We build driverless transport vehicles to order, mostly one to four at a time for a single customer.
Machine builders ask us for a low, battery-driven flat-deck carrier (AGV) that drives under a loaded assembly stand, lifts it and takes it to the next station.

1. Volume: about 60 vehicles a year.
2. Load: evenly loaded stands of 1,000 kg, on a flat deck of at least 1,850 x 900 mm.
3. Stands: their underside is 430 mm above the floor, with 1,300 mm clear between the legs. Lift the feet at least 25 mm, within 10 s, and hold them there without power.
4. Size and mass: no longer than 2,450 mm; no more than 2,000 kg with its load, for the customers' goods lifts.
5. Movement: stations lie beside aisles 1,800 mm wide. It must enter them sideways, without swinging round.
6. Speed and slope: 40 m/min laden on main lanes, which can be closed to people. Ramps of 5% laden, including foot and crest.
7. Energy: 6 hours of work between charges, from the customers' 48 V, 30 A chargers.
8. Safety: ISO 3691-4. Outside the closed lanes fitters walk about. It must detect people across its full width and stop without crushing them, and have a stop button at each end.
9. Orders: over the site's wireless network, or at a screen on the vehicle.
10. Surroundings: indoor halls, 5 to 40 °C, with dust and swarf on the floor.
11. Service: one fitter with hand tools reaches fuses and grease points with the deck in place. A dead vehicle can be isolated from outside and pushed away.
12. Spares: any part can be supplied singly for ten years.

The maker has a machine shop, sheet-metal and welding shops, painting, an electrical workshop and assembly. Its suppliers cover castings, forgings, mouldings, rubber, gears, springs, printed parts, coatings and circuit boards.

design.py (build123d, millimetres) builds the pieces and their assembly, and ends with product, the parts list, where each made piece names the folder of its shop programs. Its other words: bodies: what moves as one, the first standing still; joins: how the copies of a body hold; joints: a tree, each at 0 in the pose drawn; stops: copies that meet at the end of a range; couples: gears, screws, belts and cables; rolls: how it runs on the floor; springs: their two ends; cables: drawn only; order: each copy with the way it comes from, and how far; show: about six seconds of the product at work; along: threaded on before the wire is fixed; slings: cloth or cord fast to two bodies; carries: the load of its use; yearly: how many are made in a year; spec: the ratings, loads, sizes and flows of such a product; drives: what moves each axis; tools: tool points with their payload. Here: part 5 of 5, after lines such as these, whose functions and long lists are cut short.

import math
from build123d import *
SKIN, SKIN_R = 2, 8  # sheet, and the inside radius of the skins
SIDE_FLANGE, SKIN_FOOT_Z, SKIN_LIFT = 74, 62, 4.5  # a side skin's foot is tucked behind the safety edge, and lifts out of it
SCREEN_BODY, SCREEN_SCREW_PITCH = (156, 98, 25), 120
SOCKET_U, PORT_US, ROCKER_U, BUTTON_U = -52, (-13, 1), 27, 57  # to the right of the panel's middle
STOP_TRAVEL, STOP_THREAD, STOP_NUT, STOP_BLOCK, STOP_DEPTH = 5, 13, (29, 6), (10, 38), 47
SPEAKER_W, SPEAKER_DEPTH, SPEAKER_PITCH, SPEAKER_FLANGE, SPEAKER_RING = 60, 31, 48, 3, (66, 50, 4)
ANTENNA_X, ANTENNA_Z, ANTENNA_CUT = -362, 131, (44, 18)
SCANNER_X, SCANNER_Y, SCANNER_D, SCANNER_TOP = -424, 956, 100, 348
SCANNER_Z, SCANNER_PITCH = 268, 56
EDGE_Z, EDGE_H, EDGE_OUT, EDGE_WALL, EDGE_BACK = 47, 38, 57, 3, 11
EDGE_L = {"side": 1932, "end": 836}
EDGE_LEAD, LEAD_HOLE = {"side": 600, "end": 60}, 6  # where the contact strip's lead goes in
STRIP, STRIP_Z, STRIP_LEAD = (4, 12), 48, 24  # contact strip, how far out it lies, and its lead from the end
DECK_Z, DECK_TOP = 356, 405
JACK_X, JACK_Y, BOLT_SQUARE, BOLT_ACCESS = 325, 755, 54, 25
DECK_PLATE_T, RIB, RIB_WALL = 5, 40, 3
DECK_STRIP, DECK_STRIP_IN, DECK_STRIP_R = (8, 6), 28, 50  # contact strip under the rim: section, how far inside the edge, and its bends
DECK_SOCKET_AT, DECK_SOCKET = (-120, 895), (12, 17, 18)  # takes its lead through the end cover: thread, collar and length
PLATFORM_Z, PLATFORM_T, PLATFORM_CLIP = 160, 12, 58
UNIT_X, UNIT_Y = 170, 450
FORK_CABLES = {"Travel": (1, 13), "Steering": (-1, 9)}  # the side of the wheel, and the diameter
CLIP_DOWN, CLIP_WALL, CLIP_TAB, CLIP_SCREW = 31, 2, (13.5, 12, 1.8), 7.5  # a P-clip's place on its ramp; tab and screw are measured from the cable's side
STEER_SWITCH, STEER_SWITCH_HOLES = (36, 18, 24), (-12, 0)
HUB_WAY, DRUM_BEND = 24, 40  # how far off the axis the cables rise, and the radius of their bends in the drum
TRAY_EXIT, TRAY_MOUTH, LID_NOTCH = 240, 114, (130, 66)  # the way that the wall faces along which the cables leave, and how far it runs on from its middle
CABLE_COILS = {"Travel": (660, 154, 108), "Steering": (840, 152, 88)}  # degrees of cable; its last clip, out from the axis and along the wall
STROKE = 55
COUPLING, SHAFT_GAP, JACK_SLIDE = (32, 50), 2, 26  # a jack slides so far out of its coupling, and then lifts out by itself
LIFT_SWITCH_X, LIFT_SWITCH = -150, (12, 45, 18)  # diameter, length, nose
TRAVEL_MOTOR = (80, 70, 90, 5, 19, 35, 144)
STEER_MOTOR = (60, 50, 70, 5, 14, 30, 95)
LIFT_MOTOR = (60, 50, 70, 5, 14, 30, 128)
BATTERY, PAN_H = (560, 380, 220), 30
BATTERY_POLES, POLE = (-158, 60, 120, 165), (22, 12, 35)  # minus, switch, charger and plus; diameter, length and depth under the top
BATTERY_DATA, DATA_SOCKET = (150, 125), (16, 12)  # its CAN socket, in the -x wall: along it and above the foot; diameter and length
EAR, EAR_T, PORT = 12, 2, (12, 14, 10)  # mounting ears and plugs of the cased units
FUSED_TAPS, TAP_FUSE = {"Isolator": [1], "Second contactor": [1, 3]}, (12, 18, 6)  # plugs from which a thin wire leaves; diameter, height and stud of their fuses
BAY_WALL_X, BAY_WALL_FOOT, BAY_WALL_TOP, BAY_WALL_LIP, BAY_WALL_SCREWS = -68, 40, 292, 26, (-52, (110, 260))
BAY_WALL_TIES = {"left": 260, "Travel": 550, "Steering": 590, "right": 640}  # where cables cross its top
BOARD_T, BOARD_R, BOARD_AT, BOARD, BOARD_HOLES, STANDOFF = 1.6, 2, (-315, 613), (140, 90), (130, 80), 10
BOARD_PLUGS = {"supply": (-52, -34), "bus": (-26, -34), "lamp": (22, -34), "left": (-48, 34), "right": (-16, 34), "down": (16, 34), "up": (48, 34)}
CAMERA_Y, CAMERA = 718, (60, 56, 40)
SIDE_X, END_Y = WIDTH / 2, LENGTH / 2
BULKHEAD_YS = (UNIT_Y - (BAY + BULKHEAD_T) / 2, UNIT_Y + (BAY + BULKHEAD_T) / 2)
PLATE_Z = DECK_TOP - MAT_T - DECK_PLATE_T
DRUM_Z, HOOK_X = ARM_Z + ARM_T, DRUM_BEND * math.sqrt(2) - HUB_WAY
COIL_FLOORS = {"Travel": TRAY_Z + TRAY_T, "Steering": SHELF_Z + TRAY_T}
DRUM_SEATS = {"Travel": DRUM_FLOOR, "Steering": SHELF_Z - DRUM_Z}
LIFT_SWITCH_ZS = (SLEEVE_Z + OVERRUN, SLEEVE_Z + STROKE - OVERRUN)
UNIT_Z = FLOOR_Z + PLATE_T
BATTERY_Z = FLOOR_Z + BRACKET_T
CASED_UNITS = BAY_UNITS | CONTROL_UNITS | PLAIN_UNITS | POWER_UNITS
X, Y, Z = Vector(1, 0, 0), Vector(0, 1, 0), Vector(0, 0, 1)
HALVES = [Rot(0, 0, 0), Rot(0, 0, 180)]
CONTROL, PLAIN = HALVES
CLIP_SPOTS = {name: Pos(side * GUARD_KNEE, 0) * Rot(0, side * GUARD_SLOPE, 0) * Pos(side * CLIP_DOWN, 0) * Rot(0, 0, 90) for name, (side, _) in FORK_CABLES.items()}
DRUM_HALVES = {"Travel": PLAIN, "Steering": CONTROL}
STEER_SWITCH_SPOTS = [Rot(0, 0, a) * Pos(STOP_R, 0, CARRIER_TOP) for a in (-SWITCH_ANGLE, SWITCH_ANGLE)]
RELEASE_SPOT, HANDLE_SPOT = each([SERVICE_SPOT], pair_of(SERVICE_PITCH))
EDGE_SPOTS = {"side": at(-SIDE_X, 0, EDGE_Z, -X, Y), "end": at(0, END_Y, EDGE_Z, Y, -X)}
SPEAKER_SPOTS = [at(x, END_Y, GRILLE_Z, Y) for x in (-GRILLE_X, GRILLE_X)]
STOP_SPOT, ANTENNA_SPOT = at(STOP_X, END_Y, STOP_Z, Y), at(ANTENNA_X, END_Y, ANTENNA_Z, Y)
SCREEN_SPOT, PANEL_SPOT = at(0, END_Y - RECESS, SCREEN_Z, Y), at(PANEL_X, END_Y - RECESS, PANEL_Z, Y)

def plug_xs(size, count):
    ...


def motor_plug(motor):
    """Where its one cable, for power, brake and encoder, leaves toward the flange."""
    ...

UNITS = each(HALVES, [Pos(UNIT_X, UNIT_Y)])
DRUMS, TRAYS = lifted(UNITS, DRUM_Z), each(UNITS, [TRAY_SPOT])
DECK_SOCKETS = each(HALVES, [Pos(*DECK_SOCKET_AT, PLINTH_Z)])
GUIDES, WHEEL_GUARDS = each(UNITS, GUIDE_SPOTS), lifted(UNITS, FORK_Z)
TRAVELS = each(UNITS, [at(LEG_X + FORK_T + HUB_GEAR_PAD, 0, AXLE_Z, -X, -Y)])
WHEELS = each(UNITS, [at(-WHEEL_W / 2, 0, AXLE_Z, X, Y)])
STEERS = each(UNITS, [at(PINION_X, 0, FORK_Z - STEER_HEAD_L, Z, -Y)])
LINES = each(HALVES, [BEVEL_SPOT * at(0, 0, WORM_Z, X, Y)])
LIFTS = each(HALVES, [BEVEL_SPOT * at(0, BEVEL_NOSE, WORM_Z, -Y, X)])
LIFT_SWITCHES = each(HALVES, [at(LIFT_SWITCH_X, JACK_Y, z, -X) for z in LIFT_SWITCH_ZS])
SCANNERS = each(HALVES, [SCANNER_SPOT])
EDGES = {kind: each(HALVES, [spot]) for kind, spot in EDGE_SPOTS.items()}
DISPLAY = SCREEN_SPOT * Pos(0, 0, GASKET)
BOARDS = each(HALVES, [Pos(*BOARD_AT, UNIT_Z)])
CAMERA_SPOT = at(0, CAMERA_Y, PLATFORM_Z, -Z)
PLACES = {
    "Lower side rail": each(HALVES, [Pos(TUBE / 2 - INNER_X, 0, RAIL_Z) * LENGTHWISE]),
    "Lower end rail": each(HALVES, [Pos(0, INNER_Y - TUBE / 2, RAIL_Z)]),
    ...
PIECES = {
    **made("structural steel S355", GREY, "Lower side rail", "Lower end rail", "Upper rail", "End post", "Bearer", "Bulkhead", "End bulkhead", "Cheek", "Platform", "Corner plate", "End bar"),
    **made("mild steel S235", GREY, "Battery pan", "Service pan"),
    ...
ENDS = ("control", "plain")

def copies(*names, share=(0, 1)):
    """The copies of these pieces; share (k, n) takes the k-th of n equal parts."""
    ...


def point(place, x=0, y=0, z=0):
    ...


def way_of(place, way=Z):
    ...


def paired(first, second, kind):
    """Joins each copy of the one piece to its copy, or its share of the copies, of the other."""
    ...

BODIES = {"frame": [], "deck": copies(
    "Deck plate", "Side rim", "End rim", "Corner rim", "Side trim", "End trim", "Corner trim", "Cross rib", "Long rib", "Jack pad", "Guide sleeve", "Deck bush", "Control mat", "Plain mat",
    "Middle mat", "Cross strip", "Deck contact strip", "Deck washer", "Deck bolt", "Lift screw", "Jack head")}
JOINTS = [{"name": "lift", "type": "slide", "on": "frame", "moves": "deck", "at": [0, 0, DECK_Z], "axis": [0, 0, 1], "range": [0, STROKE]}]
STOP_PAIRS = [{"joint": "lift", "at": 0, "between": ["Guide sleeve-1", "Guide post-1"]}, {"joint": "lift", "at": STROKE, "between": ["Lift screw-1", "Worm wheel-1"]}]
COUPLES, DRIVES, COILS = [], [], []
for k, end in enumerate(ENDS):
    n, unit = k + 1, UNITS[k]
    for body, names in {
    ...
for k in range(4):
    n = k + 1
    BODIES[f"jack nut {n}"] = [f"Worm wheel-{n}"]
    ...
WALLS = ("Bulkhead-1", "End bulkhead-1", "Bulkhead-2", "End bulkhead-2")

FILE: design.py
SIDE_SKINS = copies("Side skin", "Service skin")
JOINS = [
    *[[a, b, "weld"] for a in WALLS for b in copies("Lower side rail", "Upper rail")],  # MAG fillet welds, here and in the deck and forks
    *[[f"Bearer-{i + 1}", WALLS[j], "weld"] for i, ends in enumerate([(0, 1)] * 2 + [(2, 3)] * 2 + [(0, 2)] * 4) for j in ends],
    *[[f"Cheek-{i + 1}", f"{rail}-{side}", "weld"] for i, side in enumerate((1, 2, 2, 1)) for rail in ("Lower side rail", "Upper rail")],
    ["Service pan-1", "Lower side rail-2", "weld"],
    *[[f"Corner plate-{i + 1}", f"Lower side rail-{side}", "weld"] for i, side in enumerate((2, 1, 1, 2))],
    *[["Battery pan-1", f"Bearer-{i}", "weld"] for i in (5, 6)],
    *[[f"Jack pad-{i + 1}", rib, "weld"] for i in range(4) for rib in copies("Cross rib", share=(i // 2, 2))],
    *[[a, b, "weld"] for a in copies("Cross rib") for b in copies("Side rim")],
    *[[a, f"Cross rib-{i}", "weld"] for a in copies("Long rib") for i in (1, 3)],
    *[[f"Corner rim-{i + 1}", f"Side rim-{side}", "weld"] for i, side in enumerate((1, 2, 2, 1))],
    *[join for pair in (
        ("Platform", "End bulkhead"), ("Cheek", "Platform"), ("Corner plate", "Lower end rail"), ("End post", "Lower end rail"), ("End post", "Platform"), ("End post", "End bar"), ("Corner rim", "End rim"),
        *((name, "Deck plate") for name in ("Side rim", "End rim", "Corner rim", "Cross rib", "Long rib")), ("Guide sleeve", "Jack pad"),
        ("Fork leg", "Fork plate"), ("Fork gusset", "Fork plate"), ("Fork gusset", "Fork leg"),
        ("Screen pan", "Control end skin"), ("Switch pan", "Control end skin"), ("Speaker ring", "Plain end skin"),  # TIG tacks
    ) for join in paired(*pair, "weld")],
    *[join for pair in (
        *((name, "Deck plate") for name in ("Control mat", "Plain mat", "Middle mat", "Side trim", "End trim", "Corner trim")), ("Cross strip", "Middle mat"),
        ("Control band", "Control end skin"), ("Plain band", "Plain end skin"), ("Screen gasket", "Screen case"), ("Screen glass", "Screen case"),
    ) for join in paired(*pair, "glue")],
    *[[a, b, kind] for name, kind in (("Slot pan", "weld"), ("Long band", "glue"), ("Short band", "glue")) for a, b in zip(copies(name), SIDE_SKINS)],
    *[[a, b, "glue"] for name, walls in (("Large", WALLS), ("Narrow", WALLS), ("Low", WALLS[1:])) for a, b in zip(copies(f"{name} window liner"), walls)],
    *[[f"Deck contact strip-{k + 1}", f"Side rim-{2 - k}", "glue"] for k in range(2)],
    *[[cap, copies("Side edge", "End edge")[i // 2], "glue"] for i, cap in enumerate(copies("Edge cap"))],
    *[join for pair in (("Deck bush", "Guide sleeve"), ("Tyre", "Wheel hub")) for join in paired(*pair, "press")],
    *[join for pair in (
        ("Inner coupling", "Bevel gearbox output"), ("Inner coupling", "Cross shaft"), ("Outer coupling", "Cross shaft"), ("Outer coupling", "Worm"),
    ) for join in paired(*pair, "clamp")],
    *[[sleeve, rail, "press"] for sleeve, rail in zip(copies("Lead sleeve"), copies("Side edge rail", "End edge rail"))],
    *[join for pair in (("Side edge", "Side edge rail"), ("End edge", "End edge rail"), ("Data port", "Switch pan"), ("Rocker switch", "Switch pan"), ("Antenna", "Plain end skin")) for join in paired(*pair, "snap")],
]


# ---------------------------------------------------------------- Order of assembly

def put(*names, way=Z, travel=100, share=(0, 1), **how):
    """Steps that bring these copies in along way, in the first piece's own axes; several names are the parts of one unit."""
    steps = {}
    for parts in zip(*(copies(name, share=share) for name in names)):
        place = PLACES[names[0]][int(parts[0].rpartition("-")[2]) - 1]
        steps.setdefault(tuple(way_of(place, way)), []).extend(parts)
    return [{"put": parts, "from": list(side), "travel": travel, **how} for side, parts in steps.items()]


def drop(*names, **how):
    """One piece after the other, each along its own z."""
    return [step for name in names for step in put(name, **how)]


def group(name, steps, way, travel):
    """Built on the bench, and then brought in as one."""
    return [{"group": name, "steps": steps}, {"put": [f"@{name}"], "from": list(way), "travel": travel}]


def cassette(k):
    """Each cable is clipped to the drum, coiled in its room, and clipped again where it leaves."""
    own = {"share": (k, 2)}
    steps = drop("Cable drum", "Travel drum clip", "Travel drum screw", "Steering drum clip", "Steering drum screw", **own)
    for i, (name, sheet, under) in enumerate((("Travel", "Cable tray", "Tray standoff"), ("Steering", "Tray shelf", "Shelf standoff"))):
        room = drop(sheet, f"{name} tray clip", **own) + drop("Tray clip screw", "Tray clip nut", share=(2 * k + i, 4))
        steps += put(under, **own) + group(f"{ENDS[k]} {sheet.lower()}", room, Z, 60)
    return steps + drop("Lid standoff", "Tray lid", "Tray lid screw", **own)


def drive_unit(k):
    own = {"share": (k, 2)}
    steering = [*put("Steering gearbox", "Steering gearbox input", "Steering gearbox output", **own), *put("Pinion key", **own),
                *put("Steering motor", "Steering motor shaft", way=-Z, **own), *put("Steering motor screw", **own)]
    wheel = [*put("Wheel hub", **own), *put("Tyre", way=-Z, **own), *drop("Tyre ring", "Tyre ring screw", **own)]
    guard = drop("Wheel guard", "Travel cable clip", "Steering cable clip", "Clip screw", "Clip nut", travel=40, **own)
    wheel += group(f"{ENDS[k]} wheel guard", guard, Z, 60)  # it slides in with the wheel, one ramp through the leg's notch
    carrier = [*put("Carrier", **own), *put("Guide leg", way=-X, **own), *put("Guide leg screw", **own), *put("Ring gear", way=-Z, **own), *put("Slewing outer ring", "Slewing inner ring", **own),
               *drop("Outer ring screw", "Stop post", "Stop post screw", "Steering switch", "Steering switch screw", **own)]
    return [
        *put("Fork plate", **own), *put("Fork leg", way=-Y, **own), *put("Fork gusset", way=-Y, **own),
        *put("Hub gearbox", "Hub gearbox input", "Hub gearbox output", way=-Z, travel=160, **own), *put("Hub gearbox screw", **own),
        *put("Travel motor", "Travel motor shaft", way=-Z, **own), *put("Travel motor screw", **own),
        *group(f"{ENDS[k]} wheel", wheel, way_of(WHEELS[k], -Z), 240), *drop("Wheel screw", "Wheel guard screw", **own),
        *group(f"{ENDS[k]} steering drive", steering, -Z, 260), *drop("Steering gearbox screw", "Pinion", "Pinion washer", "Pinion screw", "Steering hub", **own),
        *group(f"{ENDS[k]} carrier", carrier, Z, 120), *drop("Inner ring screw", "Stop arm", "Stop arm screw", **own), *cassette(k)]


def lift_side(i):
    """Couplings and shaft go onto the gearbox; the jack drops into its slot and slides into the outer coupling."""
    own, out = {"share": (i, 4)}, Vector(way_of(LINES[i // 2], Z if i % 2 else -Z))
    jack = put("Jack housing", "Worm", "Worm wheel", "Lift screw", "Jack head", "Bellows", **own) + put("Worm key", travel=20, **own)
    groups = [{"group": f"cross shaft {i + 1}", "steps": drop("Cross shaft", "Cross shaft key", **own)}, {"group": f"jack {i + 1}", "steps": jack}]
    parts = (f"Inner coupling-{i + 1}", f"@cross shaft {i + 1}", f"Outer coupling-{i + 1}", f"@jack {i + 1}")
    return groups + [{"put": [part], "path": [list(out * JACK_SLIDE), [0, 0, 300]]} for part in parts]


def side_skin(k):
    """It goes in over the safety edge and drops behind it."""
    own = {"share": (k, 2)}
    steps = [{"put": [SIDE_SKINS[k]]}, *put("Slot pan", way=-Z, **own), *drop("Long band", "Short band", **own)]
    return [{"group": f"side {k + 1}", "steps": steps}, {"put": [f"@side {k + 1}"], "path": [[0, 0, SKIN_LIFT], list(Vector(way_of(HALVES[k], -X)) * 150)]}]


def stop_button(k):
    own = {"share": (k, 2)}
    return [*put("Stop button body", "Stop button head", **own), *drop("Stop button nut", "Stop button contacts", way=-Z, **own)]


def edge(kind, k):
    own, name = {"share": (k, 2)}, kind.title()
    return group(f"{kind} edge {k + 1}", [*put(f"{name} edge", **own), *put(f"{name} contact strip", way=X, travel=EDGE_L[kind], **own)], way_of(EDGES[kind][k]), 60)


# Service: the isolator and the brake release are worked from outside, without tools.
# With its four screws out a side skin lifts off, and the safety edge stays on: for fuses, drives, boards, the wheels' jacking screws and the jacks' grease nipples.
# The deck is hoisted by four eyes once its two leads and 16 bolts are out, and a cover then opens battery, jacks and drive units.
# Setting up: each rail plate is shimmed until it lies on all four bolts without rocking.
# The posts' screws stay finger tight until the deck is bolted on and stands at half stroke; they are then tightened from below.
ORDER = [
    *put("Lower side rail"), *drop("Bulkhead", "End bulkhead", way=Y, travel=400), *put("Bearer", way=-Z), *put("Upper rail"), *put("Platform", way=Y, travel=400), *put("Cheek", way=X, travel=400),
    *put("Corner plate", way=-Z), *put("Lower end rail", way=-Z), *put("End post", way=Y), *put("End bar"), *put("Battery pan", way=-Z, travel=400), *put("Service pan"),
    *drop("Large window liner", "Narrow window liner", "Low window liner", travel=30),
    *drop("Rail shim", "Rail plate", "Rail plate bolt", travel=40), *drop("L plate", "End L plate", travel=250), *put("L plate bolt", travel=40),
    *put("Guide rail"), *put("Guide rail screw", travel=40), *put("Guide carriage", way=X, travel=140),
    *[step for k in range(2) for step in group(f"jacking screw {k + 1}", put("Jacking screw", share=(k, 2)) + put("Jacking nut", way=-Z, share=(k, 2)), -Z, 250)],
    *put("Bay wall", way=Y, travel=300), *put("Bay wall screw", travel=30),
    *[step for k, end in enumerate(ENDS) for step in group(f"{end} drive unit", drive_unit(k), Z, 400)],
    *put("Carriage screw", travel=30), *drop("Spring", "Spring seat", travel=130), *put("Spring bolt", travel=160), *put("Spring nut", travel=250),
    *put("Bevel gearbox", "Bevel gearbox input", "Bevel gearbox output", way=Y, travel=250), *put("Gearbox key", travel=20), *[step for i in range(4) for step in lift_side(i)],
    *drop("Jack bolt", "Bevel gearbox screw", travel=220), *put("Lift motor", "Lift motor shaft", way=-Z, travel=250), *put("Lift motor screw", travel=250),
    *[step for k, end in enumerate(ENDS) for step in group(f"{end} lift switches", drop("Switch bracket", "Lift switch", "Lift switch nut", share=(k, 2)), Z, 220)],
    *drop("Switch bracket screw", "Cable bridge", "Bridge screw", "Guide post", "Post washer", "Post screw", "Camera", "Camera screw", travel=220),
    *put("Caster plate", "Caster fork", "Caster wheels", way=-Z, travel=200), *put("Caster screw", travel=200),
    *[step for k, end in enumerate(ENDS) for step in group(f"{end} scanner", drop("Scanner bracket", "Scanner", "Scanner screw", share=(k, 2)), Z, 220)],
    *put("Scanner bracket screw", travel=200),
    *drop("Bay plate", "Power plate", "Plate screw", travel=300), *drop("Isolator handle", "Isolator nut", "Brake release", "Brake release nut", travel=40),
    {"put": ["Isolator-1"], "path": [[-12, 0, 0], [0, 0, 300]]},
    *drop(*(name for name in CASED_UNITS if name != "Isolator"), "Unit screw", "Tap fuse", "Board standoff", "IO board", "Board screw", "Battery", "Retainer", travel=300),
    *put("Retainer washer", way=Y, travel=60), *put("Retainer screw", travel=30),
    *group("control end", [*put("Control end skin"), *drop("Screen pan", "Switch pan", way=-Z), *drop("Charge socket", "Socket screw", "Socket nut", "Data port", "Rocker switch", "Reset button", "Reset button nut"), *stop_button(0)], Z, 350),
    *group("plain end", [*drop("Plain end skin", "Speaker ring", "Speaker", "Speaker screw", "Antenna"), *stop_button(1)], Z, 350),
    *drop("End skin screw", "Corner screw"), *put("Skirt strip", way=-X),
    *put("Screen gasket"), *put("Screen case", "Screen glass"), {"put": ["Screen clamp-1"], "path": [[0, -2, 0], [0, 0, 64], [0, -140, 0], [0, 0, 150]]},
    {"put": copies("Screen screw"), "path": [[0, -100, 0], [0, 0, 200]]},
    *drop("Side edge rail", "End edge rail", "Edge rail screw", "Lead sleeve"), *[step for kind in EDGES for k in range(2) for step in edge(kind, k)], *put("Edge cap", way=X, travel=25), *put("Keeper screw", travel=20),
    *drop("Control band", "Plain band", way=X + Y),
    *group("middle cover", drop("Middle cover", "Lens", "Lamp standoff", "Lens screw") + put("Lamp board", way=-Z) + put("Lamp board screw"), Z, 100),
    *[step for k, end in enumerate(ENDS) for step in group(f"{end} cover", drop("End cover", "Deck socket", "Deck socket nut", share=(k, 2)), Z, 100)],
    *put("Cover screw"), *side_skin(0), *side_skin(1), *put("Side skin screw"),
    *group("deck", [
        *put("Deck plate"), *drop("Side rim", "End rim", "Corner rim", "Cross rib", "Long rib", "Jack pad", way=-Z), *put("Guide sleeve", way=-Z, travel=130), *put("Deck bush", travel=130),
        *drop("Control mat", "Plain mat", "Middle mat"), *drop("Side trim", "End trim", "Corner trim", "Deck contact strip", way=-Z), *put("Cross strip")], Z, 200),
    *drop("Deck washer", "Deck bolt"),
]


# ---------------------------------------------------------------- Cables
#
# Supply rails
#   48 V battery: 100 Ah, 100 A; plus > 125 A fuse > isolator; minus > bus block; single cores of 25 mm2
#   48 V drives: isolator > first contactor > second contactor > bus block > a 50 A fuse for each bay; 37 A at peak a bay, on 2 x 10 mm2
#     the first contactor closes a second earlier, and charges the drives through the resistor that bridges the second; each of its 2.5 mm2 leads has a 15 A fuse on the stud
#   24 V controls: 15 A fuse on the isolator's stud > bus block > converter, 14 A > the plain end's terminal block > trunk, 7.5 A fuse > the control end's terminal block; 7 A in use
#     each block has a fuse for each branch: drives' logic and brakes 4 A, scanner 1 A, IO board 1 A; at the control end also computer 3 A, network switch 2 A and safety controller 2 A
#   3.3 V: from the converter on each IO board, 0.1 A
# At each end
#   travel motor, 20 A and, as its drive is set, 25 A at peak, with brake and safety encoder: travel drive, on one cable of 3 x 4 mm2 and two pairs through the steering hub
#   steering motor, 6 A and 12 A at peak, with safety encoder: steering drive, on one cable of 3 x 1.5 mm2 and a pair through the steering hub
#   lift motor, 11 A and 22 A at peak, with brake and encoder: lift drive, on one cable of 3 x 2.5 mm2 and two pairs
#   two steering and two lift limit switches: the IO board's four inputs; status lamp: its two outputs
#   one signal line (CANopen Safety, 24 V for logic and brakes, two channels of safe torque off) runs from the terminal block through the three drives, and ends on the IO board
#   scanner, stop button, two safety edges and the deck's contact strip: terminal block, and on by trunk and multicore to the safety controller, on two channels
#   the scanner's warning fields and contours: computer, over Ethernet
# Once
#   contactor coils: the safety controller's two outputs; reset button, the camera's zone outputs and the charging socket's pilot contacts: its inputs
#   brake release: with its key turned it opens the contactors' circuit, and feeds 24 V from the terminal block to the travel drives' release inputs, so that the vehicle can be pushed
#   screen, camera and wireless client: network switch, with power over Ethernet; data ports: computer; speakers: the computer's amplifier, by through terminals of both blocks and the trunk
#   rocker switch and charging poles: the battery's protection circuit; its CAN port: the computer's second
# Charging
#   a plug in the socket opens the pilot contacts: the contactors drop, the brakes close, and only then the battery switches its charging port on. Unplugged, it waits for the reset button
#   the battery reports charge, current and temperature. At 20% the vehicle takes no job and calls for its charger; at 10% it parks, and the rest is kept for controls and brake release
# Stopping
#   the drives report wheel speed and steering angle on the safe bus; the safety controller limits the speed, and picks the scanners' fields by speed and direction
#   warning field: the vehicle slows. Protective field: the motors brake it (safe stop 1), the brakes close at rest, and it drives on 2 s after the field is clear
#   stop button or edge: the motors brake it, then both contactors drop and the drives' two-channel brake outputs open; only the reset button restores them
#   the spring brakes so only hold, or stop it when the power fails; each is tried against its motor at every start-up
#   the scanners look out 326 mm above the floor, and only the edges find what lies lower. Wherever people may be, and while it docks, the safe speed is therefore 0.1 m/s:
#   that limit holds unless the camera reads the code tape of a lane that is closed to people; a lost or unknown code brings it back
#   under a stand the fields shrink to clear its legs. The deck closes on the covers to 7 mm: its contact strip stops it within 1 mm, and it rises again
# Cables are tied every 150 mm to one another, to bridges, bay walls and retainers, and beside each plug; the ties aren't drawn

BEND = 3.3  # radius of a bend, in diameters
POWER, SIGNAL, SAFETY, PLUS, DATA = "orange rubber", "grey rubber", "yellow rubber", "red rubber", "green rubber"
CORRIDORS = (-262, -254, -246, -238, -104, -94, -84)  # where cables pass between a jack and its post, or beside the lift motor
LINE_Y, WINDOW_Y, OVER_BATTERY = JACK_Y + 90, BULKHEAD_YS[1] - 25, BATTERY_Z + BATTERY[2] + 22
SPEAKER_BACK = -SKIN - SPEAKER_RING[2] - SPEAKER_DEPTH
OVER_WALL = BAY_WALL_TOP + 2
COIL_STEP, COIL_FREE = 30, (270, 390)  # degrees: the coils are drawn at mid-steer, and give only in this stretch


def spot(place, x=0, y=0, z=0):
    return (place * Pos(x, y, z)).position


def plug(name, k, half=CONTROL):
    (x, y), size, count = CASED_UNITS[name]
    return spot(half, x + plug_xs(size, count)[k], y, UNIT_Z + size[2] + PORT[2] + TAP_FUSE[1] * (k in FUSED_TAPS.get(name, [])))


def board_plug(name):
    return spot(BOARDS[0], *BOARD_PLUGS[name], STANDOFF + BOARD_T)


def pole(k, x=BATTERY[0] / 2 + POLE[1]):
    return [Vector(x, BATTERY_POLES[k], BATTERY_Z + BATTERY[2] - POLE[2])]


def leaving(place, x=0, y=0, z=0, way=-Z, run=30):
    """The first stretch of a cable, out of a part's socket."""
    return [spot(place, x, y, z), spot(place, *(Vector(x, y, z) + way * run))]


def lane(z, *route):
    """A run at one height: it rises from a plug, passes points in plan, and drops onto a plug. A list is taken as it is."""
    corners = []
    for item in route:
        if isinstance(item, Vector):
            above = Vector(item.X, item.Y, z)
            corners += [above, item] if corners else [item, above]
        else:
            corners += [Vector(*p) for p in item] if isinstance(item, list) else [Vector(*item, z)]
    return corners


def edge_lead(kind, run):
    """From the strip's end along the hollow of its edge, and in through the rail."""
    end, middle = EDGE_L[kind] / 2 - STRIP_LEAD, (EDGE_BACK + STRIP_Z) / 2
    return [spot(EDGE_SPOTS[kind], u, 0, z) for u, z in ((end, STRIP_Z), (end, middle), (EDGE_LEAD[kind], middle), (EDGE_LEAD[kind], -run))]


def corridor(k):
    return (CORRIDORS[k], LINE_Y), (CORRIDORS[k], WINDOW_Y)


def rounded(corners, d, riding=()):
    """Bends a route at its corners: body, point and heading. riding names the bodies that carry its first corners."""
    ways = [(b - a).normalized() for a, b in zip(corners, corners[1:])]
    points = [(0, corners[0], ways[0])]
    for k, (before, after) in enumerate(zip(ways, ways[1:]), 1):
        cut = BEND * d * math.tan(math.radians(before.get_angle(after) / 2))
        points += [(k, corners[k] - before * cut, before), (k, corners[k] + after * cut, after)] if cut > 0.5 else []
    points.append((len(ways), corners[-1], ways[-1]))
    return [(riding[k] if k < len(riding) else "frame", p, way) for k, p, way in points]


def laid(d, finish, points, halves):
    return [{"d": d, "finish": finish, "through": [[body if body in BODIES else f"{ENDS[half is PLAIN]} {body}", point(half, *p), way_of(half, way)] for body, p, way in points]} for half in halves]


def cable(d, finish, corners, halves=(CONTROL,), riding=()):
    return laid(d, finish, rounded(corners, d, riding), halves)


def clockwise(body, centre, angle, r, z):
    """Body, point and heading of a cable that runs round centre."""
    place = centre * Rot(0, 0, angle)
    return body, spot(place, r, 0, z), Vector(way_of(place, -Y))


def motor_cable(name, motor, place, run, *tail):
    """From a motor on the fork through its clip on the guard, up the steering hub, through its clip on the drum, round its room and through its clip there.
    It turns run beyond the tray's mouth, and hangs slack along the bay wall for the suspension's travel."""
    (side, d), start, (degrees, out, along) = FORK_CABLES[name], spot(place, *motor_plug(motor)), CABLE_COILS[name]
    clip, slope = spot(WHEEL_GUARDS[0] * CLIP_SPOTS[name], z=d / 2 + CLIP_WALL), way_of(CLIP_SPOTS[name], -Y * side)
    foot = clip + Vector(slope) * ((start.Z - clip.Z) / slope[2] if side > 0 else (start.X - clip.X) / slope[0])
    turn = clip + Vector(slope) * (UNIT_X + side * HUB_WAY - clip.X) / slope[0]
    drum, inner = UNITS[0] * DRUM_HALVES[name], HOOK_X + DRUM_BEND
    on_drum, on_floor = DRUM_Z + DRUM_SEATS[name] + d / 2, COIL_FLOORS[name] + d / 2
    points = rounded([start, foot, turn, spot(drum, -HUB_WAY, 0, on_drum + CLIP_WALL - DRUM_BEND)], d, ["steering"] * 4)
    points += [clockwise("steering", drum * Pos(HOOK_X, 0), a, DRUM_BEND, on_drum + CLIP_WALL if a > 45 else max(on_drum, on_floor)) for a in (135, 90, 45, 0)]
    points += [clockwise("steering" if a <= COIL_FREE[0] else "suspension", drum, -a, inner * (out / inner) ** (a / degrees), on_floor)
               for a in range(COIL_STEP, degrees, COIL_STEP) if not COIL_FREE[0] < a < COIL_FREE[1]]
    mouth = [spot(TRAYS[0], out, -u, on_floor + rise) for u, rise in ((0, 0), (LID_NOTCH[1], 0), (along - CLIP_TAB[1] / 2, CLIP_WALL), (TRAY_MOUTH + run, CLIP_WALL))]
    points += rounded(lane(BAY_WALL_TOP + d / 2, mouth, (mouth[-1].X, BAY_WALL_TIES[name]), *tail, plug(f"{name} drive", 4)), d, ["suspension"] * 4)
    return laid(d, POWER, points, HALVES)


def deck_lead():
    """From the contact strip up into the deck's frame, where it is tied, and in a slack loop to the socket on the cover."""
    (x, y), edge, under = DECK_SOCKET_AT, END_Y - DECK_STRIP_IN - DECK_STRIP[0] / 2, PLATE_Z - RIB - DECK_STRIP[1] / 2
    return lane(PLATE_Z - 12, [(-20, edge, under), (-20, edge - 24, under), (-20, edge - 48, PLATE_Z - 12)], (-20, y + 55), (x - 80, y + 55), (x - 80, y), spot(DECK_SOCKETS[0], z=14))


HUB, CONTROLLER = "Terminal block", "Safety controller"

CABLES = [c for run in (
    # Both ends
    motor_cable("Travel", TRAVEL_MOTOR, TRAVELS[0], 25, (plug("Travel drive", 4).X, BAY_WALL_TIES["Travel"])),
    motor_cable("Steering", STEER_MOTOR, STEERS[0], 6, (-150, BAY_WALL_TIES["Steering"]), (-150, 410)),
    cable(11, POWER, lane(252, leaving(LIFTS[0], *motor_plug(LIFT_MOTOR), Z, 30), (CORRIDORS[5], 830), (CORRIDORS[5], WINDOW_Y), plug("Lift drive", 4)), HALVES),
    *[cable(4, SIGNAL, lane(z, leaving(UNITS[0] * STEER_SWITCH_SPOTS[k], STEER_SWITCH[0] / 2, 0, STEER_SWITCH[2] / 2, X, 16),
                            [(20, slack_y, 274), *((x, BAY_WALL_TIES[name], OVER_WALL) for x in (-20, -85))], *via, board_plug(name)), HALVES, ["suspension"] * 3)
      for k, name, slack_y, z, via in ((0, "left", 338, 236, [(-190, 290), (-225, 400), (-250, 565)]), (1, "right", 562, 226, [(-170, 640), (-290, 635)]))],
    *[cable(4, SIGNAL, lane(z, leaving(LIFT_SWITCHES[k], z=LIFT_SWITCH[2] - LIFT_SWITCH[1], run=16), [(-106, 724 - 10 * k, LIFT_SWITCH_ZS[k])], (-130 + 12 * k, 705 - 5 * k), (-130 + 12 * k, WINDOW_Y - 8 * k), board_plug(name)), HALVES)
      for k, name, z in ((0, "down", 213), (1, "up", 205))],
    cable(10, POWER, lane(170, plug("Travel drive", 1), plug("Steering drive", 0)), HALVES),
    cable(10, POWER, lane(190, plug("Steering drive", 1), (-235, 450), plug("Lift drive", 0)), HALVES),
    cable(6, SIGNAL, lane(205, plug(HUB, 12), plug("Steering drive", 2)), HALVES),
    cable(6, SIGNAL, lane(152, plug("Steering drive", 3), plug("Travel drive", 2)), HALVES),
    cable(6, SIGNAL, lane(153, plug("Travel drive", 3), plug("Lift drive", 2)), HALVES),
    cable(5, SIGNAL, lane(175, plug("Lift drive", 3), (-240, 550), board_plug("bus")), HALVES),
    cable(5, PLUS, lane(185, plug(HUB, 1), (-402, 500), board_plug("supply")), HALVES),
    cable(4, SIGNAL, lane(230, leaving(PLACES["Lamp board"][0], run=24), [(-385, 0, 290)], (-445, 70), (-445, 170), (-388, 205), (-388, 250), (-425, 330), (-425, 545), board_plug("lamp")), HALVES),
    cable(4, SAFETY, lane(186, edge_lead("side", 56), (-444, EDGE_LEAD["side"]), plug(HUB, 0)), HALVES),
    cable(4, SAFETY, lane(244, edge_lead("end", 110), (-EDGE_LEAD["end"], 940), *corridor(4), (-215, 610), plug(HUB, 10)), HALVES),
    cable(3, SAFETY, deck_lead(), HALVES, ["deck"] * 4),
    cable(4, SAFETY, lane(270, leaving(DECK_SOCKETS[0], z=-DECK_SOCKET[2], run=42), [(CORRIDORS[6], 800, 290)], (CORRIDORS[6], 720), (CORRIDORS[6], WINDOW_Y), (-205, 595), plug(HUB, 11)), HALVES),
    cable(7, SAFETY, lane(278, leaving(SCANNERS[0], -SCANNER_D / 2 - 12, 0, SCANNER_Z + 19, -X, 60), *corridor(0), plug(HUB, 2)), HALVES),
    *[cable(6, DATA, lane(220, leaving(SCANNERS[0], -SCANNER_D / 2 - 12, 9, SCANNER_Z + 12, -X, 50), [(*p, 264) for p in corridor(0)], (-320, 610), plug(name, 1)), [half])
      for name, half in (("Network switch", CONTROL), ("Wireless client", PLAIN))],
    cable(5, SAFETY, lane(254, leaving(STOP_SPOT, z=-STOP_DEPTH), *corridor(1), plug(HUB, 3)), HALVES),
    # Battery, fuse, isolator, contactors and bus block
    cable(10, PLUS, pole(3) + pole(3, plug("Main fuse", 0).X) + [plug("Main fuse", 0)]),
    cable(10, "black rubber", pole(0) + pole(0, plug("Bus block", 0).X) + [plug("Bus block", 0)]),
    cable(10, PLUS, lane(192, plug("Main fuse", 1), plug("Isolator", 2))),
    cable(10, PLUS, lane(192, plug("Isolator", 0), plug("First contactor", 0))),
    cable(10, PLUS, lane(187, plug("First contactor", 2), plug("Second contactor", 4))),
    cable(10, PLUS, lane(187, plug("Second contactor", 0), plug("Bus block", 1))),
    cable(4, PLUS, lane(186, plug("Second contactor", 3), plug("Precharge resistor", 1))),
    cable(4, PLUS, lane(186, plug("Second contactor", 1), (365, -75), [plug("Precharge resistor", 0) + Z * 40, plug("Precharge resistor", 0)])),
    cable(5, PLUS, lane(208, plug("Isolator", 1), (388, 22), (386, -60), plug("Bus block", 2))),
    cable(7, POWER, lane(204, plug("Bus block", 3), plug("Converter", 0, PLAIN))),
    cable(7, PLUS, lane(188, plug("Converter", 2), plug(HUB, 6)), [PLAIN]),
    cable(5, SAFETY, lane(215, leaving(RELEASE_SPOT, 0, 10, -21, Y, 93), (447, -180), (375, -208), (375, -260), plug(HUB, 4, PLAIN))),
    cable(12, POWER, lane(256, plug("Bus block", 4), (330, -250), (240, -380), plug("Travel drive", 0, PLAIN))),
    cable(12, POWER, lane(257, [plug("Bus block", 5), (plug("Bus block", 5).X, -158, 230), (360, -100, OVER_BATTERY), (-270, -100, OVER_BATTERY), (-305, -40, OVER_BATTERY)], (-305, 120), (-305, 250), (-240, 380), plug("Travel drive", 0))),
    # Between the bays, over the battery
    cable(10, SIGNAL, lane(274, plug(HUB, 5), (-338, 250), (-338, 150), [(-338, 20, OVER_BATTERY + 16), (338, -20, OVER_BATTERY + 16)], (338, -150), (338, -250), plug(HUB, 5, PLAIN))),
    cable(6, DATA, lane(246, plug("Network switch", 0), (-405, 440), (-362, 250), (-362, 150), [(-362, 0, OVER_BATTERY), (362, 0, OVER_BATTERY)], (368, -140), (362, -250), (405, -440), plug("Wireless client", 0, PLAIN))),
    *[cable(4, SAFETY, lane(z, plug(CONTROLLER, k), (x, 250), (x, 200), [(x, y, OVER_BATTERY), (coil.X, y, OVER_BATTERY), (coil.X, coil.Y, 250), coil]))
      for k, z, x, y, coil in ((4, 279, -322, 100, plug("Second contactor", 2)), (6, 280, -292, 120, plug("First contactor", 1)))],
    # Control end
    cable(7, SIGNAL, lane(190, plug(HUB, 4), plug("Computer", 3))),
    cable(4, SIGNAL, lane(180, plug(HUB, 8), plug("Computer", 4))),
    cable(5, PLUS, lane(182, plug(HUB, 6), plug(CONTROLLER, 0))),
    cable(9, SAFETY, lane(195, plug(HUB, 7), plug(CONTROLLER, 2))),
    cable(4, PLUS, lane(180, plug(HUB, 9), (-280, 472), plug("Network switch", 3))),
    cable(6, DATA, lane(190, plug("Computer", 5), (-240, 400), (-245, 490), plug("Network switch", 5))),
    cable(5, DATA, lane(BATTERY_Z + BATTERY_DATA[1], leaving(PLACES["Battery"][0], -BATTERY[0] / 2 - DATA_SOCKET[1], *BATTERY_DATA, -X, 50), plug("Computer", 2))),
    cable(6, DATA, lane(248, leaving(DISPLAY, 60, 32, -SCREEN_BODY[2], run=40), *corridor(3), plug("Network switch", 2))),
    cable(6, DATA, lane(215, leaving(CAMERA_SPOT, -CAMERA[0] / 2, -10, 25, -X, 72), [(-102, 640, PLATFORM_Z - 25)], (-102, 640), (-102, 545), (-260, 555), plug("Network switch", 4))),
    cable(4, SAFETY, lane(200, leaving(CAMERA_SPOT, -CAMERA[0] / 2, 10, 25, -X, 56), [(-86, 650, PLATFORM_Z - 25)], (-86, 650), (-86, 510), (-260, 505), plug(CONTROLLER, 1))),
    cable(4, SAFETY, lane(275, leaving(PANEL_SPOT, BUTTON_U, 0, -26, run=40), (180, 850), (-150, 830), (CORRIDORS[3], 810), (CORRIDORS[3], WINDOW_Y), plug(CONTROLLER, 3))),
    cable(4, SAFETY, lane(280, leaving(PANEL_SPOT, SOCKET_U, 7, -26, run=30), (220, 862), (-150, 838), (CORRIDORS[2], 818), (CORRIDORS[2], WINDOW_Y), plug(CONTROLLER, 5))),
    *[cable(4, DATA, lane(z, leaving(PANEL_SPOT, u, 0, -20, run=60), (200, 840 - 8 * k), (-150, 822 - 8 * k), (CORRIDORS[2 - k], 800), (CORRIDORS[2 - k], WINDOW_Y), (-410 - 8 * k, 480), (-410 - 8 * k, 390), plug("Computer", 1 - k)))
      for k, u, z in ((0, PORT_US[1], 269), (1, PORT_US[0], 262))],
    cable(10, PLUS, lane(260, leaving(PANEL_SPOT, SOCKET_U, -3, -26, run=40), (390, 880), (390, BATTERY_POLES[2]), pole(2))),
    cable(4, SIGNAL, lane(276, leaving(PANEL_SPOT, ROCKER_U, 0, -18, run=30), (390, 860), (390, 200), pole(1, 390), pole(1))),
    # Plain end
    cable(3, "black rubber", lane(249, leaving(ANTENNA_SPOT, z=-12, run=16), [(ANTENNA_X, 1022, 195), (ANTENNA_X + 20, 960, 195)], *corridor(3), plug("Wireless client", 2)), [PLAIN]),
    cable(4, SIGNAL, lane(264, leaving(SPEAKER_SPOTS[0], z=SPEAKER_BACK), *corridor(2), plug(HUB, 7)), [PLAIN]),
    cable(4, SIGNAL, lane(273, leaving(SPEAKER_SPOTS[1], z=SPEAKER_BACK), (180, 850), (-150, 830), (CORRIDORS[3], 810), (CORRIDORS[3], WINDOW_Y), plug(HUB, 8)), [PLAIN]),
) for c in run]

product = {
    "name": "Heavy-load flat-deck AGV",
    "yearly": 60,
    "pieces": PIECES,
    "bodies": BODIES,
    "joins": JOINS,
    "joints": JOINTS,
    "stops": STOP_PAIRS,
    "couples": COUPLES,
    "springs": COILS,
    "slings": [[name, "frame", "deck"] for name in copies("Bellows")],
    "drives": DRIVES,
    "rolls": {"along": [0, -1, 0], "wheels": [[f"{end} wheel", f"Tyre-{k + 1}"] for k, end in enumerate(ENDS)] + [[f"caster wheel {n}", f"Caster wheels-{n}"] for n in range(1, 5)]},
    "tools": [{"on": "Deck plate-1", "at": [0, 0, DECK_TOP], "payload_kg": 1000}],
    "carries": [{"on": ["Deck plate-1"], "newtons": 9810}],
    "cables": CABLES,
    "order": ORDER,
    "show": [
        {"move": {"roll": 500}, "seconds": 1.5},
        {"move": {"lift": STROKE}, "seconds": 1.5},
        {"move": {"roll": 0}, "seconds": 1.5},
        {"move": {"control steering": 90, "plain steering": 90, **{f"caster swivel {n}": 90 for n in range(1, 5)}}, "seconds": 1},
        {"move": {"control steering": 0, "plain steering": 0, **{f"caster swivel {n}": 0 for n in range(1, 5)}, "lift": 0}, "seconds": 1.5},
    ],
    "spec": {"size": [2214, 1114, 412], "grams": 600000, "volts": 48},
}
